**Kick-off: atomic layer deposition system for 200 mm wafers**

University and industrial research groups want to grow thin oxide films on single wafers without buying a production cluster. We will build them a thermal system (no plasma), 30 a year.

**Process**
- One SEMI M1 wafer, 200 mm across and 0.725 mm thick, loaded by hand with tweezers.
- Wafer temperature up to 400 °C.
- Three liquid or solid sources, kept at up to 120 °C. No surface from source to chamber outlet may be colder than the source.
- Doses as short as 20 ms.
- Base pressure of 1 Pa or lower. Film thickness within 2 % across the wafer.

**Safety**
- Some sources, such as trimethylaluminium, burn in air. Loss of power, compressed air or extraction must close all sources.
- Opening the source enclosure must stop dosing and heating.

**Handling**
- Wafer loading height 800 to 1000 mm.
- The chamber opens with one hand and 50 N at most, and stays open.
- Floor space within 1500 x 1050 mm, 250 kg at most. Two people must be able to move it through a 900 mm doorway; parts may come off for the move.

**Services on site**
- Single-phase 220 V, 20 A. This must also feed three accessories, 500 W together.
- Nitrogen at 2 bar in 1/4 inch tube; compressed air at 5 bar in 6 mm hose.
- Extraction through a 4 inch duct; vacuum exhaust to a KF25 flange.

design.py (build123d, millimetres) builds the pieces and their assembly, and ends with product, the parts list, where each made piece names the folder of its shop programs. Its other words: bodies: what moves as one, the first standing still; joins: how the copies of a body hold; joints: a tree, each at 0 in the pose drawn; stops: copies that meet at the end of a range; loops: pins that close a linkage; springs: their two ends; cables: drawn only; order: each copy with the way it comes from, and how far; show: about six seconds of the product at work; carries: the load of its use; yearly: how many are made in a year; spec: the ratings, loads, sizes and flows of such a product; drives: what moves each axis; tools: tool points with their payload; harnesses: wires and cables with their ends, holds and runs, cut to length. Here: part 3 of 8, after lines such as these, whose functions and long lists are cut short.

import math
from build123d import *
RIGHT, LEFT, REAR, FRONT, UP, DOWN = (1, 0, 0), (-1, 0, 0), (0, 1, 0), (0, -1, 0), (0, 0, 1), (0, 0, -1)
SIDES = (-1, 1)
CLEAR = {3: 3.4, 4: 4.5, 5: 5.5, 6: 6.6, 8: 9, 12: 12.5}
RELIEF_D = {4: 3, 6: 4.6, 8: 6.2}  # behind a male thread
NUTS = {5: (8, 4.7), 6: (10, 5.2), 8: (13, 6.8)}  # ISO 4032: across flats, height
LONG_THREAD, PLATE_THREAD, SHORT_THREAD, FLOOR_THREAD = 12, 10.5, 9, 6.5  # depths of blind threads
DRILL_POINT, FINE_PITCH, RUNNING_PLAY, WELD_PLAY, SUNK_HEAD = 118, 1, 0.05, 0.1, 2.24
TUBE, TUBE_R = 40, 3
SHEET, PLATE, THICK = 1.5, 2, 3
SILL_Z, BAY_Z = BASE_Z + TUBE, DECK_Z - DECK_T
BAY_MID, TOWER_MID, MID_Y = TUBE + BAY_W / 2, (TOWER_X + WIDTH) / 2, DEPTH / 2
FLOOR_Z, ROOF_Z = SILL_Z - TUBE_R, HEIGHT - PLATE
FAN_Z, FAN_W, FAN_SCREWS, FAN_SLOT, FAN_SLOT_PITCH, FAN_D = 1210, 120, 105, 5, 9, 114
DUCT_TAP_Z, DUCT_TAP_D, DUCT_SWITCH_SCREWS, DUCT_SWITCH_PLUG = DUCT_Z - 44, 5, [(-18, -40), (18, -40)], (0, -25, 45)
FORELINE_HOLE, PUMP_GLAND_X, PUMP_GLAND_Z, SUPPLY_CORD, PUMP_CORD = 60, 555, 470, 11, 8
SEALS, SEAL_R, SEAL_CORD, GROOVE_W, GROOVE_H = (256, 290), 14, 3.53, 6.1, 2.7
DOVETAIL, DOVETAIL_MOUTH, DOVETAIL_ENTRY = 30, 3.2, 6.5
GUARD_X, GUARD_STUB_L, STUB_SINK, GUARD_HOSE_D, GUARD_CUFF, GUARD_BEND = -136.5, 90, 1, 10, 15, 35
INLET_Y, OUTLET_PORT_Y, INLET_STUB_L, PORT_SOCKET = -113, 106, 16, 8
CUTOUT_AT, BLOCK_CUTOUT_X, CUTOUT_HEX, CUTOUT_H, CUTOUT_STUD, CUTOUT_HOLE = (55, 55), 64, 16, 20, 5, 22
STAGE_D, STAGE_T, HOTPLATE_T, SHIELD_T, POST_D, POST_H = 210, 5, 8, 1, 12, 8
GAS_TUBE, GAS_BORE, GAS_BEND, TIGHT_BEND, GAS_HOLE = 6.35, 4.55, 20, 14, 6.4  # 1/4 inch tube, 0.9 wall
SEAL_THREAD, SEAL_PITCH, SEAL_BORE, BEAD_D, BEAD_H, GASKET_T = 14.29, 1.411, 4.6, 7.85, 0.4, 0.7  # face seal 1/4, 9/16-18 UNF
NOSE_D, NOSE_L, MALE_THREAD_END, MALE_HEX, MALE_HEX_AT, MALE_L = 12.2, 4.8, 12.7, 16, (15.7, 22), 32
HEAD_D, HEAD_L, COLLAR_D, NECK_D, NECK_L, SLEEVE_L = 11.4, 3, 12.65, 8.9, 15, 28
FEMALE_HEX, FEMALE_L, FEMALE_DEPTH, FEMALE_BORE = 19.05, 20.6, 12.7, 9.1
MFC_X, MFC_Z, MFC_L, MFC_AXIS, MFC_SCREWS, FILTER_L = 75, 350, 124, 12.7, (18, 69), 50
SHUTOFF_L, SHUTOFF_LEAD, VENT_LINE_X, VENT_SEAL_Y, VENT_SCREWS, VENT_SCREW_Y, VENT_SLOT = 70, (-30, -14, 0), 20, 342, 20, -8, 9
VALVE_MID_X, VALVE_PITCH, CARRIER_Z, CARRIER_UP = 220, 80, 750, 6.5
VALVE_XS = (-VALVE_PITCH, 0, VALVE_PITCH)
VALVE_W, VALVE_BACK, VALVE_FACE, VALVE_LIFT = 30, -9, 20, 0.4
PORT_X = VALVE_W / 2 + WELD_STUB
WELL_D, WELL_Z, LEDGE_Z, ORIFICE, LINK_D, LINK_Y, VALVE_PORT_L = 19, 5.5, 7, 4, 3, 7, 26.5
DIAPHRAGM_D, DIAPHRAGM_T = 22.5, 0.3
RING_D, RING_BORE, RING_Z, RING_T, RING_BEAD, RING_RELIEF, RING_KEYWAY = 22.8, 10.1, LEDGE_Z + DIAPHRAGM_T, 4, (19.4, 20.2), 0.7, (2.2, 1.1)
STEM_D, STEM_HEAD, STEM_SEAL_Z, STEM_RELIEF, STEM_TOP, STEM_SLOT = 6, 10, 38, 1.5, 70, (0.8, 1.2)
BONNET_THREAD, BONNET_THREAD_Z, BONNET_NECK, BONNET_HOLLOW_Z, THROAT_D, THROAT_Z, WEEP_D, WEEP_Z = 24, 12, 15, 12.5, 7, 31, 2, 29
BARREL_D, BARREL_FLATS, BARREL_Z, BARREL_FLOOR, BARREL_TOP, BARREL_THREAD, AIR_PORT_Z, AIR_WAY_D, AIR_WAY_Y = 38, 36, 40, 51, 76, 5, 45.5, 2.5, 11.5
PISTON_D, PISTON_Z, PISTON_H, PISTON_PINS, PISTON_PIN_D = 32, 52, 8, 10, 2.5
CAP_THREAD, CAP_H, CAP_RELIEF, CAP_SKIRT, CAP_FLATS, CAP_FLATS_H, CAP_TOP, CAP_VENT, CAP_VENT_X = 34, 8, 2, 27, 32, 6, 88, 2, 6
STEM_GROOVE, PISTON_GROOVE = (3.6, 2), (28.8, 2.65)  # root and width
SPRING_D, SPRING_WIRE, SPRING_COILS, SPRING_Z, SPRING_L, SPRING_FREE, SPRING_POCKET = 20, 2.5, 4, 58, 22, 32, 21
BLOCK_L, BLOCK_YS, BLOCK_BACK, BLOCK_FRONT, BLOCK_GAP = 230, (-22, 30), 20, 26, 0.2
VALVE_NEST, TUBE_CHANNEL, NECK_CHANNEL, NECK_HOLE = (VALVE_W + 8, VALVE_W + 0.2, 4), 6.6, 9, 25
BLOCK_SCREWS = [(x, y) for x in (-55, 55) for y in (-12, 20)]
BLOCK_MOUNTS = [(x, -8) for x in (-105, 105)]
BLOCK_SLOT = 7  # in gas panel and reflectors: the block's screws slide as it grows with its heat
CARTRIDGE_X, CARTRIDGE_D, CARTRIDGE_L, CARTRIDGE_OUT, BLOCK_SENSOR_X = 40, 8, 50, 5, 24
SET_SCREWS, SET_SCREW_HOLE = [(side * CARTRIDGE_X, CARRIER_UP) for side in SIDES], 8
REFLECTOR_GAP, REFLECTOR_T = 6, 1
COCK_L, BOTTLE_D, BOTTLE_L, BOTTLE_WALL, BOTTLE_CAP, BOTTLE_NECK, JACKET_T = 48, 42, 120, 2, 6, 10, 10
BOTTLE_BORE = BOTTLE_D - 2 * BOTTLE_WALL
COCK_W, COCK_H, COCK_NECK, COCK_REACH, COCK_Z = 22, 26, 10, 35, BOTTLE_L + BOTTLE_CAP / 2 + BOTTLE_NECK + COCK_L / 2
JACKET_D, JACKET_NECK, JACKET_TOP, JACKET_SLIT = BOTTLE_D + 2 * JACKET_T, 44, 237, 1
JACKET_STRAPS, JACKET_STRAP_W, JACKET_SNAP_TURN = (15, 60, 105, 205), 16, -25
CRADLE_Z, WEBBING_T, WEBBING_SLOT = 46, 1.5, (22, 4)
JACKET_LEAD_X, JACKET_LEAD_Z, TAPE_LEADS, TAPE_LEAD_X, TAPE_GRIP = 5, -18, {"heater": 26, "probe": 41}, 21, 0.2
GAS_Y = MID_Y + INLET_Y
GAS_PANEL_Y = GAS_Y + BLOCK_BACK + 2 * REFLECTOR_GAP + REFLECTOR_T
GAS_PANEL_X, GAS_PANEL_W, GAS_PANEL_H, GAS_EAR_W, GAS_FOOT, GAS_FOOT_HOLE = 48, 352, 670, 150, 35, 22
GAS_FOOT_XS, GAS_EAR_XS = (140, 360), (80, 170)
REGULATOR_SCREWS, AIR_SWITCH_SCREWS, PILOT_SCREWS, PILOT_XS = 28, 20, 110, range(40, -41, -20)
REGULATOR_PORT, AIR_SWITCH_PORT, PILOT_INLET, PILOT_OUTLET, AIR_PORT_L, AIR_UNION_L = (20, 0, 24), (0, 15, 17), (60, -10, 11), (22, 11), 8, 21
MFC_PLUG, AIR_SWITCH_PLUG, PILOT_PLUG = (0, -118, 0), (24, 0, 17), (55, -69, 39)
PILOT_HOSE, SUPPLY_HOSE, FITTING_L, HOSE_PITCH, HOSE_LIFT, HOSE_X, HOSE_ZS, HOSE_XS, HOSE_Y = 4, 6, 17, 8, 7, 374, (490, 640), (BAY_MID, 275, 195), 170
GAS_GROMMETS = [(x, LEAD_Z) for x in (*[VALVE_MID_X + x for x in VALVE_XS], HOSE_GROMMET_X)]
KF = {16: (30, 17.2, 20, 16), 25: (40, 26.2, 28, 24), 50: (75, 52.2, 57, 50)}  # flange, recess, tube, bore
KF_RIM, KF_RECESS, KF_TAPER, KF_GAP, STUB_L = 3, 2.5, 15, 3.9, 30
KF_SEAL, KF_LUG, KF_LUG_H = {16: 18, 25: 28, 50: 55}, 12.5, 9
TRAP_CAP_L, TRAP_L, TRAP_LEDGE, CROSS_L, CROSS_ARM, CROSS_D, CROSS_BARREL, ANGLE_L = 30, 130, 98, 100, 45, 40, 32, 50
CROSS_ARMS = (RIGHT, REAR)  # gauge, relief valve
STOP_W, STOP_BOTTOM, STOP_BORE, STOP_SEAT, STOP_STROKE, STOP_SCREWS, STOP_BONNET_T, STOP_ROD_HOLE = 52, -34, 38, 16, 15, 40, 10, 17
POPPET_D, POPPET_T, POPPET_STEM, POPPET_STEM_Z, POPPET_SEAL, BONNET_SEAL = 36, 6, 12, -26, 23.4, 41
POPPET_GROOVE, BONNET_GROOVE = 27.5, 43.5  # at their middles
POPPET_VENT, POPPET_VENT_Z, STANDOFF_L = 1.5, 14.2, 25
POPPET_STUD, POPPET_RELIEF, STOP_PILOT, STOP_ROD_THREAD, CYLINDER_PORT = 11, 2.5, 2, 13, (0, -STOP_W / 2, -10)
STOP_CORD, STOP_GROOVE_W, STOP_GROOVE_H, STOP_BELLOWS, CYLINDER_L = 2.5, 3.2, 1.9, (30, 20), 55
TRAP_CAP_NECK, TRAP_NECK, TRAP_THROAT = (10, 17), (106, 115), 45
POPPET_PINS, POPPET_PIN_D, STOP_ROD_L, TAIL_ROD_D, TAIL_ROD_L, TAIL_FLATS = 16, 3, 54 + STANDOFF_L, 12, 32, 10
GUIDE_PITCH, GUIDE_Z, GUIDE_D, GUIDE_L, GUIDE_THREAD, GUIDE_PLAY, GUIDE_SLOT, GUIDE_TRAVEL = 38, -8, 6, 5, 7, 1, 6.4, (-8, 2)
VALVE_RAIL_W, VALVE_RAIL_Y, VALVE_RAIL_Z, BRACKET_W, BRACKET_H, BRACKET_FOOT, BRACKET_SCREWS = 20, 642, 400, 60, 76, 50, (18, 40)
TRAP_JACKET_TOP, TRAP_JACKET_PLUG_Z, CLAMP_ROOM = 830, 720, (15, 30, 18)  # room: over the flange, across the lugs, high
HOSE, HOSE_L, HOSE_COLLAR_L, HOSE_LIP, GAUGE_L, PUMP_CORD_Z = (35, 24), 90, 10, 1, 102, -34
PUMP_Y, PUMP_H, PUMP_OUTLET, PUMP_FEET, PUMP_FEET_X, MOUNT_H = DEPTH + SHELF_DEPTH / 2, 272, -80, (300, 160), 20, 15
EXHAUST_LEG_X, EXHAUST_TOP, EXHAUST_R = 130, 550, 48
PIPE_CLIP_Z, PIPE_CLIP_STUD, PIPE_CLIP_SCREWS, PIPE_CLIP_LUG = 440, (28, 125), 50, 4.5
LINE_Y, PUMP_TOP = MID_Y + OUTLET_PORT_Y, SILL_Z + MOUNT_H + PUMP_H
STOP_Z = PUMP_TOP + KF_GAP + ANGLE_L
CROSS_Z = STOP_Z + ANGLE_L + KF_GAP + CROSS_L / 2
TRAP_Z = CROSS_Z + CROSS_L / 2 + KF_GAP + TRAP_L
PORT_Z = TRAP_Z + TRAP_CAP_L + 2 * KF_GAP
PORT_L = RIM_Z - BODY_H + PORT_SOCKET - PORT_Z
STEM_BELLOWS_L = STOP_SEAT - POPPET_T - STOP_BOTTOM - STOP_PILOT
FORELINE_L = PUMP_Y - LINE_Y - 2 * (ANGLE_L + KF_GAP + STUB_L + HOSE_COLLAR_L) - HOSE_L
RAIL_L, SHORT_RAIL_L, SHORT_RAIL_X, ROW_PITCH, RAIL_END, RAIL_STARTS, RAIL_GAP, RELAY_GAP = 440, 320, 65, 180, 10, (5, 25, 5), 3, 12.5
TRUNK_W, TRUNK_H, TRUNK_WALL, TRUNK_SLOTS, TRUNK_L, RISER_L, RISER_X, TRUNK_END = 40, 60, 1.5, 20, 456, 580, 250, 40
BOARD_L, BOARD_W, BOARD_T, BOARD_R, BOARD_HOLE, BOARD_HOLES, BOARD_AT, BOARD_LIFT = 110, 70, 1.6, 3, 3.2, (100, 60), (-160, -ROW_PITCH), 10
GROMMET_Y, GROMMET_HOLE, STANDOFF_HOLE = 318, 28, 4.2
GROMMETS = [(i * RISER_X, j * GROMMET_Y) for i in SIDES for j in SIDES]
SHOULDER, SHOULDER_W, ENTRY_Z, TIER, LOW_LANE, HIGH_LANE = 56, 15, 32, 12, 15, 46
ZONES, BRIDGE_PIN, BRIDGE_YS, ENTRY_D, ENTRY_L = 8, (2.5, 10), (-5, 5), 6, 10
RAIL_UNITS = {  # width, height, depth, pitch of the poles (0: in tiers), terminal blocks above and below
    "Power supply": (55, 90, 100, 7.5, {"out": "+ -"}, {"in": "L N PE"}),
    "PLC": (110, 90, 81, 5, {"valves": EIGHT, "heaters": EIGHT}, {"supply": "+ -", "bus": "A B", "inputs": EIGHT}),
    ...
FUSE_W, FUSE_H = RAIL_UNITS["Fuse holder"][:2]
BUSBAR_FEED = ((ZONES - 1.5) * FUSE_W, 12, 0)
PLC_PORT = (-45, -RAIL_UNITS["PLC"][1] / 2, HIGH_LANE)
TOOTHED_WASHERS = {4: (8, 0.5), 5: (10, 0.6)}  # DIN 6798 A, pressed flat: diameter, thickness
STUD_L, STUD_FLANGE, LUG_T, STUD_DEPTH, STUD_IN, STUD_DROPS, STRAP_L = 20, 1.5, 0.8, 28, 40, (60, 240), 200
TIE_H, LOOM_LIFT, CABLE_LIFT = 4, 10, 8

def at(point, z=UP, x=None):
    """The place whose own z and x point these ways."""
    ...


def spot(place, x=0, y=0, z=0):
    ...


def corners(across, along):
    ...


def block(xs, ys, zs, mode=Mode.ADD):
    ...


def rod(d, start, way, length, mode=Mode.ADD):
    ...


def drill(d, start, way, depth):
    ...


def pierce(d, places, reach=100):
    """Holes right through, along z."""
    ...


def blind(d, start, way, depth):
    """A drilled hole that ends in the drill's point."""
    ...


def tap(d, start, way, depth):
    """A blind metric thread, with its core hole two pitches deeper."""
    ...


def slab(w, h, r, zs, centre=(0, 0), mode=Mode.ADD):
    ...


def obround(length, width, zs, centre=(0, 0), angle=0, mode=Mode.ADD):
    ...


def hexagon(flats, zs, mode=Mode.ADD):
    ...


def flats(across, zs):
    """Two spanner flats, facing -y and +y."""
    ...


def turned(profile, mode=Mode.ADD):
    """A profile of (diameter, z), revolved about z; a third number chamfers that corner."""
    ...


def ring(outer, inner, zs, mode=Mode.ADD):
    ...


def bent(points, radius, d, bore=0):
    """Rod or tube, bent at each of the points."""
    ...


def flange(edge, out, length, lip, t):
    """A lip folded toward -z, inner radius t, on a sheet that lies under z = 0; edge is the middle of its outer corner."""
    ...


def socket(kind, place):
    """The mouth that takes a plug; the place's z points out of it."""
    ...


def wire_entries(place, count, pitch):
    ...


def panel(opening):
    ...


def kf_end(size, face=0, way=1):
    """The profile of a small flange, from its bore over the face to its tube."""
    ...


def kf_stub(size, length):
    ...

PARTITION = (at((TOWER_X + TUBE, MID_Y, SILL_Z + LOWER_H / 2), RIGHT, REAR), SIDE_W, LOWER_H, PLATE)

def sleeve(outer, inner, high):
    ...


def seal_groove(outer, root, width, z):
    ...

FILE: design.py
def make_valve_bonnet():
    """Presses the clamp ring; its neck keeps the heat from the air cylinder, and a weep hole shows a broken diaphragm."""
    nose, relief, core = RING_Z + RING_T, BARREL_TOP - CAP_H, CAP_THREAD - FINE_PITCH
    with BuildPart() as part:
        turned([(THROAT_D, BONNET_HOLLOW_Z, 0.3), (WELL_D, BONNET_HOLLOW_Z), (WELL_D, nose, 0.2), (DIAPHRAGM_D, nose), (DIAPHRAGM_D, nose + 0.8), (BONNET_THREAD, nose + 1.6),
                (BONNET_THREAD, VALVE_FACE), (BONNET_NECK, VALVE_FACE), (BONNET_NECK, BARREL_Z), (BARREL_D, BARREL_Z, 0.5), (BARREL_D, BARREL_TOP, 0.3),
                (CAP_THREAD, BARREL_TOP, 0.2), (CAP_THREAD, relief), (CAP_THREAD + 0.2, relief), (CAP_THREAD + 0.2, relief - CAP_RELIEF), (core, relief - CAP_RELIEF),
                (PISTON_D, relief - 2 * CAP_RELIEF), (PISTON_D, BARREL_FLOOR), (STEM_D, BARREL_FLOOR), (STEM_D, THROAT_Z + 1.5), (THROAT_D, THROAT_Z)])
        flats(BARREL_FLATS, (BARREL_Z, BARREL_FLOOR))
        tap(5, (0, BARREL_FLATS / 2, AIR_PORT_Z), FRONT, BARREL_THREAD)
        blind(AIR_WAY_D, (0, AIR_WAY_Y, BARREL_FLOOR), DOWN, BARREL_FLOOR - AIR_PORT_Z)
        drill(WEEP_D, (0, 0, WEEP_Z), FRONT, BONNET_NECK)
    return part.part


def make_valve_piston():
    """Two holes take a pin spanner."""
    skirt, top = PISTON_D - 2 * RUNNING_PLAY, PISTON_Z + PISTON_H
    with BuildPart() as part:
        turned([(4, PISTON_Z), (skirt, PISTON_Z, 0.3), (skirt, top, 0.3), (SPRING_POCKET, top, 0.3), (SPRING_POCKET, SPRING_Z), (4, SPRING_Z)])
        seal_groove(PISTON_D, *PISTON_GROOVE, PISTON_Z + PISTON_H / 2)
        for side in SIDES:
            blind(PISTON_PIN_D, (0, side * PISTON_PINS / 2, SPRING_Z), DOWN, 3)
    return part.part


def make_valve_spring():
    return sleeve(SPRING_D, SPRING_D - 2 * SPRING_WIRE, SPRING_L)


def make_valve_cap():
    """Seats the spring and carries the screw that ends the lift: it is run on to the shut stem, backed off half a turn and locked."""
    skirt, seat = PISTON_Z + PISTON_H + CAP_RELIEF, SPRING_Z + SPRING_L
    with BuildPart() as part:
        turned([(5, seat), (SPRING_POCKET, seat), (SPRING_POCKET, skirt, 0.5), (CAP_SKIRT, skirt, 0.3), (CAP_SKIRT, BARREL_TOP - CAP_H),
                (CAP_THREAD, BARREL_TOP - CAP_H, 0.8), (CAP_THREAD, BARREL_TOP - CAP_RELIEF), (PISTON_D, BARREL_TOP - CAP_RELIEF), (PISTON_D, BARREL_TOP),
                (BARREL_D, BARREL_TOP, 0.3), (BARREL_D, CAP_TOP, 0.5), (5, CAP_TOP)])
        flats(CAP_FLATS, (CAP_TOP - CAP_FLATS_H, CAP_TOP))
        pierce(CAP_VENT, [(CAP_VENT_X, 0)])
    return part.part


def air_fitting(hose):
    with BuildPart() as part:
        rod(5, (0, 0, 0), DOWN, 4)
        hexagon(hose + 4, (0, 5))
        rod(hose + 5, (0, 0, 5), UP, FITTING_L - 5)
        pierce(2.5, [(0, 0)])
        drill(hose, (0, 0, FITTING_L), DOWN, 11)
    return part.part


def make_hose_clip():
    """Takes three hoses, along y."""
    with BuildPart() as part:
        slab(30, 20, 2, (0, 1.5))
        slab(3 * HOSE_PITCH + 2, 8, 1, (0, HOSE_LIFT + 3))
        for x in (-HOSE_PITCH, 0, HOSE_PITCH):
            drill(PILOT_HOSE, (x, -4, HOSE_LIFT), REAR, 8)
            block((x - 1.4, x + 1.4), (-4, 4), (HOSE_LIFT, HOSE_LIFT + 3), Mode.SUBTRACT)
    return part.part


def make_link_tube():
    return sleeve(GAS_TUBE, GAS_BORE, VALVE_PITCH - 2 * PORT_X)


def gas_tube(points, bend=GAS_BEND):
    with BuildPart() as part:
        bent([Vector(p) - Vector(points[0]) for p in points], bend, GAS_TUBE, GAS_BORE)
    return part.part


def make_supply_tube():
    return gas_tube(SUPPLY_WAY)


def make_carrier_tube():
    return gas_tube(CARRIER_WAY)


def make_delivery_tube():
    """Its loop takes up the growth of the hot line and the scatter between gas panel and chamber."""
    return gas_tube(DELIVERY_WAY)


def make_vent_tube():
    return gas_tube(VENT_WAY)


def make_vent_elbow():
    return gas_tube(VENT_ELBOW_WAY, TIGHT_BEND)


def make_inlet_stub():
    return sleeve(GAS_TUBE, GAS_BORE, INLET_STUB_L)


def make_guard_stub():
    return sleeve(GAS_TUBE, GAS_BORE, GUARD_STUB_L)


def make_guard_hose():
    way = [Vector(p) - Vector(GUARD_WAY[0]) for p in GUARD_WAY]
    with BuildPart() as part:
        bent([way[0] + Vector(DOWN) * GUARD_CUFF, *way[1:-1], way[-1] + Vector(LEFT) * GUARD_CUFF], GUARD_BEND, GUARD_HOSE_D, GAS_BORE)
        for end, inward in ((way[0], DOWN), (way[-1], LEFT)):
            rod(GAS_TUBE, end, inward, GUARD_CUFF)
            drill(GAS_BORE, end, inward, GUARD_CUFF)
    return part.part


def heater_half(zs):
    """The halves meet on the tubes' middle plane and close round valves and tubes."""
    block((-BLOCK_L / 2, BLOCK_L / 2), BLOCK_YS, zs)
    with Locations((0, CARRIER_UP)):
        Box(BLOCK_L, TUBE_CHANNEL, TUBE_CHANNEL, mode=Mode.SUBTRACT)
    for x in VALVE_XS:
        slab(*VALVE_NEST, (VALVE_BACK, VALVE_FACE), (x, 0), Mode.SUBTRACT)
        with Locations((x, BLOCK_YS[0])):
            Box(NECK_CHANNEL, VALVE_W, NECK_CHANNEL, mode=Mode.SUBTRACT)


def make_rear_heater_block():
    with BuildPart() as part:
        heater_half((-BLOCK_BACK, 0))
        for x, y in BLOCK_SCREWS:
            tap(5, (x, y, 0), DOWN, LONG_THREAD)
        for x, y in BLOCK_MOUNTS:
            tap(5, (x, y, -BLOCK_BACK), UP, LONG_THREAD)
        for side in SIDES:
            drill(CARTRIDGE_D, (side * CARTRIDGE_X, BLOCK_YS[1], -BLOCK_BACK / 2), FRONT, BLOCK_YS[1] - BLOCK_YS[0])
        for x, y in SET_SCREWS:
            drill(4, (x, y, -BLOCK_BACK), UP, BLOCK_BACK / 2)
        tap(6, (BLOCK_SENSOR_X, BLOCK_YS[1], -BLOCK_BACK / 2), FRONT, SHORT_THREAD)
        tap(4, (-BLOCK_SENSOR_X, BLOCK_YS[1], -BLOCK_BACK / 2), FRONT, SHORT_THREAD)
        tap(4, (BLOCK_CUTOUT_X, BLOCK_YS[1], -BLOCK_BACK / 2), FRONT, SHORT_THREAD)
    return part.part


def make_front_heater_block():
    with BuildPart() as part:
        heater_half((BLOCK_GAP, BLOCK_FRONT))
        pierce(NECK_HOLE, [(x, 0) for x in VALVE_XS])
        pierce(CLEAR[5], BLOCK_SCREWS)
        for x, y in BLOCK_MOUNTS:
            tap(5, (x, y, BLOCK_FRONT), DOWN, LONG_THREAD)
    return part.part


def reflector(hole, places):
    with BuildPart() as part:
        slab(BLOCK_L, BLOCK_YS[1] - BLOCK_YS[0] + 2 * REFLECTOR_GAP, 3, (0, REFLECTOR_T), (0, sum(BLOCK_YS) / 2))
        for mount in BLOCK_MOUNTS:
            obround(BLOCK_SLOT, CLEAR[5], (0, REFLECTOR_T), mount, mode=Mode.SUBTRACT)
        pierce(hole, places)
    return part.part


def make_rear_reflector():
    """A key reaches the heaters' set screws through it and the gas panel."""
    return reflector(SET_SCREW_HOLE, SET_SCREWS)


def make_front_reflector():
    return reflector(BONNET_THREAD + 2, [(x, 0) for x in VALVE_XS])


def make_block_spacer():
    return sleeve(POST_D, CLEAR[5], REFLECTOR_GAP)


def make_cartridge_heater():
    with BuildPart() as part:
        rod(CARTRIDGE_D - 0.04, (0, 0, CARTRIDGE_OUT), DOWN, CARTRIDGE_L)
    return part.part


def set_screw(d, length):
    with BuildPart() as part:
        rod(d, (0, 0, 0), DOWN, length)
        hexagon(d / 2, (-d / 2, 0), Mode.SUBTRACT)
    return part.part


def make_cock_body():
    """The bottle's quarter-turn valve; the flow is along y, and a long neck keeps the handle outside the jacket."""
    with BuildPart() as part:
        slab(COCK_W, COCK_H, 2, (-COCK_W / 2, COCK_W / 2))
        rod(COCK_NECK, (0, 0, 0), UP, COCK_REACH)
        slab(COCK_W, COCK_H, 2, (COCK_REACH - PLATE, COCK_REACH))
        rod(GAS_TUBE, (0, -COCK_L / 2, 0), REAR, COCK_L)
        drill(SEAL_BORE, (0, -COCK_L / 2, 0), REAR, COCK_L)
        drill(12, (0, 0, -7), UP, 14)
        drill(7, (0, 0, 0), UP, COCK_REACH)
        for stop in (((7, 11), (-8, -4)), ((-8, -4), (7, 13))):
            block(*stop, (COCK_REACH, COCK_REACH + 6))
    return part.part


def make_cock_plug():
    with BuildPart() as part:
        rod(11.95, (0, 0, -6.95), UP, 13.9)
        rod(6.95, (0, 0, 0), UP, COCK_REACH + 3)
        obround(40, 8, (COCK_REACH + 2, COCK_REACH + 10), (16, 0))
        drill(SEAL_BORE, (-6, 0, 0), RIGHT, 12)
    return part.part


def make_bottle():
    return sleeve(BOTTLE_D, BOTTLE_BORE, BOTTLE_L)


def bottle_end():
    spigot = BOTTLE_BORE - 2 * WELD_PLAY
    turned([(0, -BOTTLE_CAP / 2), (spigot, -BOTTLE_CAP / 2, 0.5), (spigot, 0), (BOTTLE_D, 0), (BOTTLE_D, BOTTLE_CAP / 2, 0.5), (0, BOTTLE_CAP / 2)])


def make_bottle_base():
    with BuildPart() as part:
        bottle_end()
    return part.part


def make_bottle_top():
    with BuildPart() as part:
        bottle_end()
        rod(GAS_TUBE, (0, 0, BOTTLE_CAP / 2), UP, BOTTLE_NECK)
        pierce(SEAL_BORE, [(0, 0)])
    return part.part


def make_bottle_jacket():
    """Wraps round bottle, hand valve, tubes and face seal and lies on each; it is wound closer at the valve, so that no vapour condenses there."""
    seal, over = COCK_Z + COCK_L / 2 + SLEEVE_L, BOTTLE_CAP / 2 + JACKET_T
    with BuildPart() as part:
        rod(JACKET_D, (0, 0, -over), UP, BOTTLE_L + 2 * over)
        fillet(part.edges().filter_by(GeomType.CIRCLE), 5)
        rod(JACKET_NECK, (0, 0, 0), UP, JACKET_TOP)
        fillet(part.edges().sort_by(Axis.Z)[-1], 5)
        for z in JACKET_STRAPS:
            d = JACKET_D if z < BOTTLE_L else JACKET_NECK
            rod(d + 2, (0, 0, z), UP, JACKET_STRAP_W)
            with Locations(Rot(Z=JACKET_SNAP_TURN)):
                rod(11, (0, 0, z + JACKET_STRAP_W / 2), FRONT, d / 2 + 3)
        # Socket for the heater, terminals for the thermocouple
        slab(20, 16, 2, (JACKET_LEAD_Z, -JACKET_T))
        socket("Mini-Fit 2x1", JACKET_SOCKET)
        wire_entries(*JACKET_POLES)
        # The liner's shape, and the slit at which it opens
        drill(BOTTLE_D, (0, 0, -BOTTLE_CAP / 2), UP, BOTTLE_L + BOTTLE_CAP)
        drill(GAS_TUBE, (0, 0, 0), UP, JACKET_TOP)
        with Locations((0, 0, COCK_Z)):
            Box(COCK_W, COCK_W, COCK_H, mode=Mode.SUBTRACT)
        drill(COCK_NECK, (0, 0, COCK_Z), FRONT, JACKET_D)
        drill(NECK_D, (0, 0, seal), DOWN, NECK_L)
        drill(FEMALE_HEX + 3, (0, 0, seal + FEMALE_DEPTH - FEMALE_L), UP, FEMALE_L - FEMALE_DEPTH + GASKET_T + MALE_HEX_AT[1])
        block((-JACKET_SLIT / 2, JACKET_SLIT / 2), (-JACKET_D, 0), (0, JACKET_TOP), Mode.SUBTRACT)
    return part.part


def make_bottle_strap():
    """Goes through two slots of the gas panel and draws the bottle into a cradle, so that no hand bends its neck."""
    r, front = JACKET_D / 2, GAS_PANEL_Y - GAS_Y
    with BuildPart() as part:
        with BuildSketch():
            for t, mode in ((WEBBING_T, Mode.ADD), (0, Mode.SUBTRACT)):
                Circle(r + t, mode=mode)
                Rectangle(2 * (r + t), front + THICK + t, align=(Align.CENTER, Align.MIN), mode=mode)
        extrude(amount=JACKET_STRAP_W / 2, both=True)
        block((-r, r), (r / 2, front), (-JACKET_STRAP_W / 2, JACKET_STRAP_W / 2))
        pierce(JACKET_D, [(0, 0)])
    return part.part


def make_line_heater():
    """Wound tight along the delivery tube and over the inlet's face seal; about the tube's upper end."""
    with BuildPart() as part:
        bent([Vector(p) - Vector(DELIVERY_WAY[-1]) for p in (spot(MANIFOLD, BLOCK_L / 2 + 1, CARRIER_UP), *DELIVERY_WAY[1:])], GAS_BEND, 14, GAS_TUBE - TAPE_GRIP)
        turned([(GAS_TUBE - TAPE_GRIP, -3), (14, -3), (30, 18), (30, 50), (22, 50), (22, 19), (NECK_D + 0.2, 13), (GAS_TUBE - TAPE_GRIP, 10)])
        for z in TAPE_LEADS.values():
            rod(6, (TAPE_LEAD_X, 0, z), LEFT, 8)
    return part.part


def make_flow_controller():
    """The flow is along z between face seal 1/4 male ends; its foot faces +y."""
    with BuildPart() as part:
        turned([(0, -MFC_L / 2), (NOSE_D, -MFC_L / 2), (NOSE_D, NOSE_L - MFC_L / 2), (SEAL_THREAD, NOSE_L - MFC_L / 2), (SEAL_THREAD, MFC_L / 2 - NOSE_L),
                (NOSE_D, MFC_L / 2 - NOSE_L), (NOSE_D, MFC_L / 2), (0, MFC_L / 2)])
        block((-14, 14), (-MFC_AXIS, MFC_AXIS), (-41, 41))
        block((-13, 13), (-112, -MFC_AXIS), (-39, 39))
        block((-6, 6), (MFC_PLUG[1], -112), (-16, 16))
        socket("D-sub 9", at(MFC_PLUG, FRONT, UP))
        pierce(SEAL_BORE, [(0, 0)])
        for side in SIDES:
            drill(4, (side * MFC_SCREWS[0] / 2, MFC_AXIS, side * MFC_SCREWS[1] / 2), FRONT, SHORT_THREAD)
    return part.part


def make_gas_filter():
    with BuildPart() as part:
        turned([(GAS_BORE, 0), (GAS_TUBE, 0), (GAS_TUBE, 12), (19, 15), (19, FILTER_L - 15), (GAS_TUBE, FILTER_L - 12), (GAS_TUBE, FILTER_L), (GAS_BORE, FILTER_L)])
    return part.part


def make_solenoid_valve():
    """The flow is along z, the coil toward -x."""
    with BuildPart() as part:
        slab(22, 22, 2, (-13, 13))
        rod(GAS_TUBE, (0, 0, -SHUTOFF_L / 2), UP, SHUTOFF_L)
        rod(10, (0, 0, 0), LEFT, 47)
        block((-43, -14), (SHUTOFF_LEAD[1], 11), (-11, 11))
        pierce(GAS_BORE, [(0, 0)])
    return part.part


def make_gas_panel():
    """From its lower left corner; it stands on the floor, and its ear is screwed to the deck."""
    high = BAY_Z - FLOOR_Z
    holes = [(x - GAS_PANEL_X, z - FLOOR_Z) for x, z in GAS_UNIT_SCREWS]
    with BuildPart() as part:
        block((0, GAS_PANEL_W), (2 * THICK, GAS_PANEL_H), (-THICK, 0))
        block((0, GAS_EAR_W), (GAS_PANEL_H, high - 2 * THICK), (-THICK, 0))
        flange((GAS_PANEL_W / 2, 0, 0), FRONT, GAS_PANEL_W, GAS_FOOT, THICK)
        flange((GAS_EAR_W / 2, high, 0), REAR, GAS_EAR_W, GAS_FOOT, THICK)
        for xs, y in ((GAS_FOOT_XS, 0), (GAS_EAR_XS, high - THICK)):
            for x in xs:
                drill(CLEAR[6], (x - GAS_PANEL_X, y, -GAS_FOOT_HOLE), REAR, THICK)
        pierce(CLEAR[4], holes[2:-2])
        for hole in holes[:2] + holes[-2:]:  # flow controller and vent valve take their height from the welded line
            obround(VENT_SLOT, CLEAR[4], (-THICK, 0), hole, 90, Mode.SUBTRACT)
        pierce(GROMMET_HOLE, [(x - GAS_PANEL_X, z - FLOOR_Z) for x, z in GAS_GROMMETS])
        for x, _, z in (spot(bottle, side * (JACKET_D + WEBBING_SLOT[1]) / 2, z=CRADLE_Z) for bottle in BOTTLES for side in SIDES):
            obround(*WEBBING_SLOT, (-THICK, 0), (x - GAS_PANEL_X, z - FLOOR_Z), 90, Mode.SUBTRACT)
        for x, _, z in (spot(MANIFOLD, *mount) for mount in BLOCK_MOUNTS):
            obround(BLOCK_SLOT, CLEAR[5], (-THICK, 0), (x - GAS_PANEL_X, z - FLOOR_Z), mode=Mode.SUBTRACT)
        with Locations((VALVE_MID_X - GAS_PANEL_X, CARRIER_Z - CARRIER_UP - FLOOR_Z)):
            pierce(SET_SCREW_HOLE, SET_SCREWS)
    return part.part


def make_air_regulator():
    with BuildPart() as part:
        block((-20, 20), (-18, 18), (0, 44))
        rod(30, (0, 18, 24), REAR, 50)
        rod(34, (0, -18, 24), FRONT, 66)
        rod(10, (0, -84, 24), FRONT, 12)
        rod(34, (0, 0, 44), UP, 20)
        drill(5, REGULATOR_PORT, LEFT, 2 * REGULATOR_PORT[0])
        for side in SIDES:
            drill(4, (side * REGULATOR_SCREWS / 2, 0, 0), UP, SHORT_THREAD)
    return part.part


def make_air_switch():
    with BuildPart() as part:
        slab(30, 30, 2, (0, 34))
        rod(8, AIR_SWITCH_PLUG, LEFT, 10)
        drill(5, AIR_SWITCH_PORT, FRONT, AIR_PORT_L)
        for side in SIDES:
            drill(4, (side * AIR_SWITCH_SCREWS / 2, 0, 0), UP, SHORT_THREAD)
    return part.part

def make_extraction_switch():
    """About its nipple, which reaches through the rear panel and feels the suction behind the grille."""
    with BuildPart() as part:
        slab(56, 60, 8, (0, 35), DUCT_SWITCH_PLUG[:2])
        ring(DUCT_TAP_D, 2.5, (-10, 0))
        rod(12, DUCT_SWITCH_PLUG, DOWN, 10)
        for x, y in DUCT_SWITCH_SCREWS:
            drill(4, (x, y, 0), UP, PLATE_THREAD)
    return part.part


def make_pilot_island():
    """Five solenoid pilots on one rail; the outlets point up, and the coils share one socket."""
    with BuildPart() as part:
        block((-60, 60), (-22, 22), (0, 22))
        drill(5, PILOT_INLET, LEFT, 2 * PILOT_INLET[0])
        block((-PILOT_PLUG[0], PILOT_PLUG[0]), (-86, -52), (28, 50))
        socket("D-sub 9", at(PILOT_PLUG, RIGHT))
        for x in PILOT_XS:
            block((x - 8, x + 8), (-20, 20), (22, 48))
            block((x - 7.5, x + 7.5), (-52, -20), (24, 54))
            drill(5, (x, *PILOT_OUTLET), FRONT, AIR_PORT_L)
        for side in SIDES:
            drill(4, (side * PILOT_SCREWS / 2, 0, 0), UP, SHORT_THREAD)
    return part.part


# Vacuum line

def make_outlet_port():
    with BuildPart() as part:
        kf_stub(25, PORT_L)
    return part.part


def make_kf25_stub():
    with BuildPart() as part:
        kf_stub(25, STUB_L)
    return part.part


def make_kf16_stub():
    with BuildPart() as part:
        kf_stub(16, STUB_L)
    return part.part


def make_guard_adapter():
    with BuildPart() as part:
        turned([(SEAL_BORE, KF_RECESS)] + kf_end(16)[1:] + [(KF[16][2], STUB_L / 3), (GAS_TUBE, STUB_L / 2), (GAS_TUBE, STUB_L), (SEAL_BORE, STUB_L)])
    return part.part


def make_trap_cap():
    with BuildPart() as part:
        turned(kf_end(50) + [(KF[50][2], TRAP_CAP_NECK[0]), (KF[25][2], TRAP_CAP_NECK[1])] + kf_end(25, TRAP_CAP_L, -1)
               + [(KF[25][3], TRAP_CAP_NECK[1] - 4), (KF[50][3], TRAP_CAP_NECK[0] - 4)])
    return part.part


def make_trap_pot():
    with BuildPart() as part:
        turned(kf_end(50) + [(KF[50][2], TRAP_NECK[0]), (KF[25][2], TRAP_NECK[1])] + kf_end(25, TRAP_L, -1)
               + [(KF[25][3], TRAP_NECK[1] - 5), (TRAP_THROAT, TRAP_NECK[0] - 4), (TRAP_THROAT, TRAP_LEDGE), (KF[50][3], TRAP_LEDGE)])
    return part.part


def make_trap_cartridge():
    with BuildPart() as part:
        rod(KF[50][3] - 0.4, (0, 0, 0), UP, TRAP_LEDGE - 3)
        pierce(7, [(0, 0), *PolarLocations(8.7, 6), *PolarLocations(17.5, 12)])
    return part.part


def make_cross_body():
    with BuildPart() as part:
        turned(kf_end(25, -CROSS_L / 2) + kf_end(25, CROSS_L / 2, -1))
        ring(CROSS_D, KF[25][3], (-CROSS_BARREL / 2, CROSS_BARREL / 2))
        for way in CROSS_ARMS:
            drill(KF[16][3], (0, 0, 0), way, CROSS_D)
            drill(KF[16][2] + WELD_PLAY, Vector(way) * (CROSS_ARM - STUB_L), way, CROSS_D)
    return part.part


def make_vacuum_gauge():
    with BuildPart() as part:
        kf_stub(16, STUB_L)
        slab(46, 46, 6, (STUB_L, STUB_L + 62))
        rod(12, (0, 0, GAUGE_L), DOWN, 10)
    return part.part


def make_relief_valve():
    """Blows off into the extracted gas box."""
    with BuildPart() as part:
        kf_stub(16, 14)
        turned([(0, 14), (26, 14, 1), (26, 46, 2), (0, 46)])
        for way in (RIGHT, REAR):
            drill(6, Vector(0, 0, 34) - Vector(way) * 13, way, 26)
    return part.part


def make_trap_jacket():
    """Wraps outlet, trap, cross and stop valve, and is open on the bracket's side; heights from the floor."""
    over, across, high = CLAMP_ROOM
    sleeve_d, foot, head, wide = STOP_W + 2 * JACKET_T, STOP_Z + STOP_BOTTOM, STOP_Z + STOP_W / 2, high / 2 + JACKET_T
    pot = (TRAP_Z - TRAP_NECK[1], TRAP_Z + KF_GAP + TRAP_CAP_NECK[1])
    with BuildPart() as part:
        slab(STOP_W + JACKET_T, sleeve_d, 2, (foot, head + JACKET_T), (-JACKET_T / 2, 0))
        rod(STOP_W - 2, (0, 0, foot), UP, TRAP_JACKET_TOP - foot)
        rod(sleeve_d - 2, (0, 0, head + JACKET_T), UP, PORT_Z + wide - head - JACKET_T)
        rod(KF[50][2] + 2 * JACKET_T, (0, 0, pot[0]), UP, pot[1] - pot[0])
        rod(KF[50][0] + over + 2 * JACKET_T, (0, 0, TRAP_Z + KF_GAP / 2 - wide), UP, 2 * wide)
        with Locations(TRAP_JACKET_PLUG):
            Box(20, 16, -JACKET_LEAD_Z, align=(Align.CENTER, Align.CENTER, Align.MAX))
        socket("Mini-Fit 2x1", TRAP_JACKET_PLUG * JACKET_SOCKET)
        wire_entries(TRAP_JACKET_PLUG * JACKET_POLES[0], *JACKET_POLES[1:])
        # The room for the line, its arms and its clamps
        block((-STOP_W / 2, STOP_W), (-STOP_W / 2, STOP_W / 2), (foot, head), Mode.SUBTRACT)
        for d, (low, top) in ((KF[25][2], (foot, TRAP_JACKET_TOP)), (CROSS_D, (CROSS_Z - CROSS_BARREL / 2, CROSS_Z + CROSS_BARREL / 2)), (KF[50][2], pot)):
            drill(d, (0, 0, low), UP, top - low)
        drill(KF[25][2] + 1, (0, 0, STOP_Z), REAR, sleeve_d)
        drill(KF[16][2] + 1, (0, 0, STOP_Z), LEFT, sleeve_d)
        for way in CROSS_ARMS:
            drill(KF[16][2] + 1, (0, 0, CROSS_Z), way, sleeve_d)
        for size, joints in ((25, KF_JOINTS[25][:3]), (50, KF_JOINTS[50])):
            with Locations(*[LINE.inverse() * place for place in joints]):
                Cylinder((KF[size][0] + over) / 2, high, mode=Mode.SUBTRACT)
                Box(2 * sleeve_d, across, high, mode=Mode.SUBTRACT)
    return part.part


def make_valve_bracket():
    """Takes the pull of the foreline's bellows. Its slots let the hot line grow, and catch the valve when the trap is taken out."""
    reach, (low, high) = VALVE_RAIL_Y - LINE_Y, GUIDE_TRAVEL
    with BuildPart() as part:
        with BuildSketch() as web:
            Polygon((2 * THICK - reach, -TUBE / 2), (BRACKET_W / 2, -TUBE / 2), (BRACKET_W / 2, BRACKET_H), (-BRACKET_W / 2, BRACKET_H), (-BRACKET_W / 2, TUBE / 2),
                    (2 * THICK - reach, TUBE / 2), align=None)
            fillet(web.vertices().filter_by_position(Axis.X, -BRACKET_W, BRACKET_W), 2 * THICK)
            with Locations(*[(side * GUIDE_PITCH / 2, STOP_Z + GUIDE_Z - VALVE_RAIL_Z + (low + high) / 2) for side in SIDES]):
                SlotCenterToCenter(high - low, GUIDE_SLOT, rotation=90, mode=Mode.SUBTRACT)
        extrude(amount=-THICK)
        flange((-reach, 0, 0), LEFT, TUBE, BRACKET_FOOT, THICK)
        for along in BRACKET_SCREWS:
            drill(CLEAR[6], (-reach, 0, -along), RIGHT, THICK)
    return part.part


def make_stop_valve_body():
    """About the crossing of its ports: in from above, out to the rear; the guard line joins from the left, on the pump's side of the seat."""
    with BuildPart() as part:
        block((-STOP_W / 2, STOP_W / 2), (-STOP_W / 2, STOP_W / 2), (STOP_BOTTOM, STOP_W / 2))
        drill(STOP_BORE, (0, 0, STOP_SEAT), DOWN, STOP_W)
        for size, way in ((25, UP), (25, REAR), (16, LEFT)):
            drill(KF[size][3], (0, 0, 0), way, STOP_W)
            drill(KF[size][2] + WELD_PLAY, Vector(way) * (ANGLE_L - STUB_L), way, STOP_W)
        for x, y in corners(STOP_SCREWS, STOP_SCREWS):
            tap(5, (x, y, STOP_BOTTOM), UP, LONG_THREAD)
        for side in SIDES:
            tap(5, (STOP_W / 2, side * GUIDE_PITCH / 2, GUIDE_Z), LEFT, SHORT_THREAD)
    return part.part


def make_poppet():
    """A collar behind the disc centres the bellows; a pin spanner holds the disc while the rod is screwed on, so that the bellows isn't twisted."""
    back, collar, root = STOP_SEAT - POPPET_T, STOP_BELLOWS[1] - WELD_PLAY, POPPET_STEM_Z - POPPET_RELIEF
    floor = STOP_SEAT - GROOVE_H
    flank = [(DOVETAIL_MOUTH, STOP_SEAT), (DOVETAIL_MOUTH, floor + (GROOVE_W - DOVETAIL_MOUTH) / 2 / math.tan(math.radians(DOVETAIL))), (GROOVE_W, floor)]
    with BuildPart() as part:
        turned([(0, POPPET_STEM_Z - POPPET_STUD), (8, POPPET_STEM_Z - POPPET_STUD, 1), (8, root), (RELIEF_D[8], root), (RELIEF_D[8], POPPET_STEM_Z), (POPPET_STEM, POPPET_STEM_Z, 0.3),
                (POPPET_STEM, back - STOP_PILOT), (collar, back - STOP_PILOT, 0.5), (collar, back), (POPPET_D, back, 0.3), (POPPET_D, STOP_SEAT, 0.3), (0, STOP_SEAT)])
        # A dovetail keeps the O-ring in, and two vents let out the gas from under it
        turned([(POPPET_GROOVE + side * width, z) for side in SIDES for width, z in flank[::-side]], Mode.SUBTRACT)
        drill(DOVETAIL_ENTRY, (0, POPPET_GROOVE / 2, STOP_SEAT), DOWN, GROOVE_H)
        for side in SIDES:
            drill(POPPET_VENT, (side * POPPET_GROOVE / 2, 0, POPPET_VENT_Z), (side, 0, 0), POPPET_D)
            blind(POPPET_PIN_D, (side * POPPET_PINS / 2, 0, STOP_SEAT), DOWN, POPPET_PIN_D)
    return part.part


def make_stop_bonnet():
    """Its pilot centres it in the body and carries the bellows."""
    with BuildPart() as part:
        block((-STOP_W / 2, STOP_W / 2), (-STOP_W / 2, STOP_W / 2), (-STOP_BONNET_T, 0))
        rod(STOP_BORE - 2 * RUNNING_PLAY, (0, 0, 0), UP, STOP_PILOT)
        pierce(STOP_ROD_HOLE, [(0, 0)])
        pierce(CLEAR[5], corners(STOP_SCREWS, STOP_SCREWS))
        ring(BONNET_GROOVE + STOP_GROOVE_W, BONNET_GROOVE - STOP_GROOVE_W, (-STOP_GROOVE_H, 0), Mode.SUBTRACT)
    return part.part


def make_stem_bellows():
    return sleeve(*STOP_BELLOWS, STEM_BELLOWS_L)


def make_stop_cylinder():
    with BuildPart() as part:
        slab(STOP_W, STOP_W, 5, (-CYLINDER_L, 0))
        drill(16.05, (0, 0, 0), DOWN, 36 + STOP_STROKE)
        pierce(TAIL_ROD_D + RUNNING_PLAY, [(0, 0)])
        pierce(CLEAR[5], corners(STOP_SCREWS, STOP_SCREWS))
        drill(5, CYLINDER_PORT, REAR, AIR_PORT_L)
    return part.part


def make_stop_rod():
    with BuildPart() as part:
        rod(16, (0, 0, 0), DOWN, STOP_ROD_L)
        rod(TAIL_ROD_D, (0, 0, -STOP_ROD_L), DOWN, TAIL_ROD_L)
        flats(TAIL_FLATS, (-STOP_ROD_L - TAIL_ROD_L, 7 - STOP_ROD_L - TAIL_ROD_L))
        drill(8, (0, 0, 0), DOWN, STOP_ROD_THREAD)
    return part.part


def make_foreline_tube():
    return sleeve(*KF[25][2:], FORELINE_L)


def make_foreline_bellows():
    return sleeve(*HOSE, HOSE_L)


def make_bellows_collar():
    """Its thin lip is edge-welded to the bellows' last fold, its neck butt-welded to the tube."""
    tube, bore = KF[25][2:]
    with BuildPart() as part:
        turned([(bore, 0), (HOSE[0], 0), (HOSE[0], HOSE_LIP), (tube, 2 * HOSE_LIP), (tube, HOSE_COLLAR_L), (bore, HOSE_COLLAR_L)])
    return part.part


def make_pump_elbow():
    """About the crossing of its ports: in from the front, out below."""
    with BuildPart() as part:
        turned(kf_end(25, -ANGLE_L) + [(KF[25][2], 10 - ANGLE_L), (KF[25][3], 10 - ANGLE_L)])
        mirror(about=Plane(origin=(0, 0, 0), z_dir=(0, 1, -1)))
        bent([(0, 10 - ANGLE_L, 0), (0, 0, 0), (0, 0, 10 - ANGLE_L)], 38, *KF[25][2:])
    return part.part


def make_exhaust_pipe():
    with BuildPart() as part:
        bent([Vector(p) - Vector(EXHAUST_WAY[0]) for p in EXHAUST_WAY], EXHAUST_R, *KF[25][2:])
    return part.part


def pipe_clip_half(side, hole):
    """Half a rubber-lined pipe clip, about the pipe's axis."""
    Cylinder(KF[25][2] / 2 + 4, 20)
    Box(PIPE_CLIP_SCREWS + 12, 2 * PIPE_CLIP_LUG, 20)
    pierce(KF[25][2], [(0, 0)])
    split(bisect_by=Plane(origin=(0, side / 2, 0), z_dir=(0, side, 0)))
    for end in SIDES:
        drill(hole, (end * PIPE_CLIP_SCREWS / 2, 0, 0), (0, side, 0), PIPE_CLIP_LUG)


def make_pipe_clip():
    with BuildPart() as part:
        rod(13, (0, 0, 0), FRONT, PIPE_CLIP_STUD[0])
        rod(6, (0, 0, 0), FRONT, PIPE_CLIP_STUD[1])
        pipe_clip_half(-1, 5)
    return part.part


def make_pipe_clip_cap():
    with BuildPart() as part:
        pipe_clip_half(1, CLEAR[5])
    return part.part


def make_vacuum_pump():
    """About its inlet's face: oil case to the left, motor to the right."""
    axis = 100 - PUMP_H
    with BuildPart() as part:
        turned([(KF[25][3], -40), (KF[25][2], -40)] + kf_end(25, 0, -1))
        add(Pos(PUMP_OUTLET, 0, 0) * part.part)
        slab(235, 150, 18, (16 - PUMP_H, -60), (-82.5, 0))
        slab(140, 70, 12, (-60, -40), (PUMP_OUTLET / 2, 0))
        slab(PUMP_FEET[0] + 40, PUMP_FEET[1] + 28, 10, (-PUMP_H, 8 - PUMP_H), (PUMP_FEET_X, 0))
        block((-110, 150), (-50, 50), (8 - PUMP_H, 45 - PUMP_H))
        for z in range(70, 200, 20):
            slab(170, 160, 4, (z - PUMP_H, z + 5 - PUMP_H), (-95, 0))
        rod(140, (35, 0, axis), RIGHT, 215)
        with Locations(*[Pos(150, 0, axis) * Rot(X=angle) for angle in range(10, 180, 20)]):
            Box(180, 156, 3)
        rod(160, (245, 0, axis), RIGHT, 65)
        slab(100, 84, 6, (axis + 60, axis + 120), (170, 0))
        rod(20, (PUMP_GLAND_X - BAY_MID, 0, PUMP_CORD_Z), DOWN, 20)
        rod(30, (-200, 0, axis), LEFT, 3)
        rod(26, (-150, 0, -60), UP, 12)
        for x, y in corners(*PUMP_FEET):
            drill(CLEAR[8], (PUMP_FEET_X + x, y, -PUMP_H), UP, 8)
            drill(30, (PUMP_FEET_X + x, y, 8 - PUMP_H), UP, 50)
    return part.part


def make_pump_mount():
    with BuildPart() as part:
        rod(30, (0, 0, 0), UP, MOUNT_H)
        rod(8, (0, 0, MOUNT_H), UP, 20)
        drill(8, (0, 0, 0), UP, SHORT_THREAD)
    return part.part


def centring_ring(size):
    _, recess, _, bore = KF[size]
    with BuildPart() as part:
        ring(recess - 0.2, bore, (-KF_GAP / 2 - 2, KF_GAP / 2 + 2))
        ring(KF_SEAL[size], bore, (-KF_GAP / 2, KF_GAP / 2))
    return part.part


def clamp_half(size):
    """Half a bolted small-flange clamp: a clear lug at +x, a tapped one at -x."""
    outer, _, tube, _ = KF[size]
    flank = lambda d: KF_GAP / 2 + KF_RIM + (outer - d) / 2 * math.tan(math.radians(KF_TAPER))
    with BuildPart() as part:
        Cylinder(outer / 2 + 7, 17)
        Box(outer + 2 * KF_LUG + 11, 2 * KF_LUG_H, 12)
        pierce(tube + 3, [(0, 0)])
        turned([(tube, -flank(tube)), (outer + 4.5, -flank(outer + 4.5)), (outer + 4.5, flank(outer + 4.5)), (tube, flank(tube))], Mode.SUBTRACT)
        block((-outer * 2, outer * 2), (-outer, 0.75), (-10, 10), Mode.SUBTRACT)
        drill(CLEAR[5], (outer / 2 + KF_LUG, 0, 0), REAR, outer)
        drill(5, (-outer / 2 - KF_LUG, 0, 0), REAR, outer)
    return part.part


# Electrics

def make_mounting_plate():
    """Parts the gas box from the tower and carries the controls."""
    with BuildPart() as part:
        panel(PARTITION)
        pierce(4, RAIL_SCREWS + TRUNK_SCREWS)
        pierce(STANDOFF_HOLE, BOARD_POSTS)
        pierce(GROMMET_HOLE, GROMMETS)
    return part.part


def make_driver_board():
    with BuildPart() as part:
        slab(BOARD_L, BOARD_W, BOARD_R, (0, BOARD_T))
        pierce(BOARD_HOLE, corners(*BOARD_HOLES))
    return part.part


def din_rail(length):
    """EN 60715, 35 x 7.5."""
    with BuildPart() as part:
        block((-length / 2, length / 2), (-13.5, 13.5), (0, 7.5))
        block((-length / 2, length / 2), (-17.5, 17.5), (6.5, 7.5))
        block((-length / 2, length / 2), (-12.5, 12.5), (1, 7.5), Mode.SUBTRACT)
        pierce(CLEAR[4], [(side * (length / 2 - RAIL_END), 0) for side in SIDES])
    return part.part


def poles(name):
    """Where the wires enter a device, by terminal block and pole."""
    _, h, _, pitch, *rows = RAIL_UNITS[name]
    blocks = {}
    for side, row in zip((1, -1), rows):
        names = [(terminals, pole) for terminals, marks in row.items() for pole in marks.split()]
        for k, (terminals, pole) in enumerate(names):
            step = k - (len(names) - 1) / 2
            blocks.setdefault(terminals, {})[pole] = (step * pitch, side * h / 2, ENTRY_Z) if pitch else (0, side * (h / 2 - k * TIER), ENTRY_Z + step * TIER)
    return blocks


def rail_unit(name):
    """A device that snaps on the rail: wires enter above and below, and their screws stand on the shoulders or tiers."""
    w, h, d, pitch, _, _ = RAIL_UNITS[name]
    stairs = [(h / 2, SHOULDER), (h / 2 - SHOULDER_W, d)] if pitch else [(h / 2 - k * TIER, d - (2 - k) * TIER) for k in range(3)]
    entry = min(ENTRY_D, 0.7 * (pitch or w))
    with BuildPart() as part:
        for half, top in stairs:
            block((-w / 2, w / 2), (-half, half), (4, top))
        block((-w / 2, w / 2), (-17, 17), (4, 7.5), Mode.SUBTRACT)
        block((-w / 2, w / 2), (-17.5, 17.5), (6.5, 7.5), Mode.SUBTRACT)
        places = [place for terminals in poles(name).values() for place in terminals.values()]
        with Locations(*[at((x, y - math.copysign(ENTRY_L / 2, y), z), REAR) for x, y, z in places]):
            Cylinder(entry / 2, ENTRY_L, mode=Mode.SUBTRACT)
        with Locations(*[(x, y - math.copysign(TIER / 2, y), dict(stairs)[abs(y)]) for x, y, _ in places]):
            Cylinder(entry / 2, 5, mode=Mode.SUBTRACT)
        if name == "PLC":
            socket("RJ45", at(PLC_PORT, FRONT))
        if not pitch:
            for y in BRIDGE_YS:
                drill(BRIDGE_PIN[0], (0, y, d), DOWN, BRIDGE_PIN[1])
    return part.part


def make_terminal_bridge():
    """Links one tier of a row of terminals; about its first pin."""
    pitch = RAIL_UNITS["Mains terminal"][0]
    with BuildPart() as part:
        block((-pitch / 2, (ZONES - 0.5) * pitch), (-2, 2), (0, 6))
        for k in range(ZONES):
            rod(BRIDGE_PIN[0], (k * pitch, 0, 0), DOWN, BRIDGE_PIN[1])
    return part.part


def make_fuse_busbar():
    """A comb, pushed into the spring terminals of the heaters' fuse holders; about its first pin."""
    x, high, _ = BUSBAR_FEED
    with BuildPart() as part:
        block((-FUSE_W / 2, (ZONES - 0.5) * FUSE_W), (0, 5), (-7, 7))
        block((x - 7, x + 7), (0, high), (-7, 12))
        for k in range(ZONES):
            rod(ENTRY_D, (k * FUSE_W, 0, 0), FRONT, ENTRY_L)
        drill(ENTRY_D, BUSBAR_FEED, FRONT, ENTRY_L)
    return part.part


def trunking(length, junctions=()):
    """At each junction the fingers of its +y wall are broken out."""
    inside = TRUNK_W / 2 - TRUNK_WALL
    with BuildPart() as part:
        block((-length / 2, length / 2), (-TRUNK_W / 2, TRUNK_W / 2), (0, TRUNK_H))
        block((-length / 2, length / 2), (-inside, inside), (TRUNK_WALL, TRUNK_H), Mode.SUBTRACT)
        for side in SIDES:
            block((-length / 2, length / 2), (side * (TRUNK_W / 2 - 0.5), side * TRUNK_W), (TRUNK_H - 5, TRUNK_H - 3), Mode.SUBTRACT)
        with Locations((0, 0, TRUNK_H / 2 + 9)):
            with GridLocations(TRUNK_SLOTS, 0, length // TRUNK_SLOTS, 1):
                Box(TRUNK_SLOTS / 2, 2 * TRUNK_W, TRUNK_H, mode=Mode.SUBTRACT)
        for x in junctions:
            block((x - TRUNK_W / 2, x + TRUNK_W / 2), (0, TRUNK_W), (TRUNK_WALL, TRUNK_H), Mode.SUBTRACT)
        pierce(CLEAR[4], [(side * (length / 2 - TRUNK_END), 0) for side in SIDES])
    return part.part


def trunking_cover(length):
    with BuildPart() as part:
        block((-length / 2, length / 2), (-TRUNK_W / 2 - 1.2, TRUNK_W / 2 + 1.2), (-4.5, 1.2))
        block((-length / 2, length / 2), (-TRUNK_W / 2, TRUNK_W / 2), (-3, 0), Mode.SUBTRACT)
        block((-length / 2, length / 2), (0.5 - TRUNK_W / 2, TRUNK_W / 2 - 0.5), (-4.5, 0), Mode.SUBTRACT)
    return part.part


def grommet(t):
    with BuildPart() as part:
        ring(GROMMET_HOLE + 4, GROMMET_HOLE - 6, (-t - 2, 2))
        ring(GROMMET_HOLE + 4, GROMMET_HOLE, (-t, 0), Mode.SUBTRACT)
    return part.part


def make_earth_stud():
    with BuildPart() as part:
        rod(12, (0, 0, 0), UP, STUD_FLANGE)
        rod(5, (0, 0, 0), UP, STUD_L)
    return part.part


def make_earth_nut():
    (across, thick), (flats, high) = TOOTHED_WASHERS[5], NUTS[5]
    with BuildPart() as part:
        rod(across, (0, 0, 0), UP, thick)
        hexagon(flats, (thick, high))
        pierce(5, [(0, 0)])
    return part.part


def make_tie_mount():
    with BuildPart() as part:
        slab(19, 19, 2, (0, 1.5))
        slab(9, 9, 1, (0, TIE_H))
        block((-2, 2), (-5, 5), (1.5, TIE_H - 1), Mode.SUBTRACT)
    return part.part


def make_cabinet_fan():
    with BuildPart() as part:
        slab(FAN_W, FAN_W, 6, (0, 25))
        ring(116, 44, (0, 25), Mode.SUBTRACT)
        with Locations(*[Rot(Z=k * 360 / 7) * Pos(38, 0, 11) * Rot(X=30) for k in range(7)]):
            Box(36, 20, 1.5)
        with Locations(Pos(0, 0, 23.5), Pos(0, 0, 23.5) * Rot(Z=90)):
            Box(118, 5, 3)
        pierce(4, corners(FAN_SCREWS, FAN_SCREWS))
    return part.part
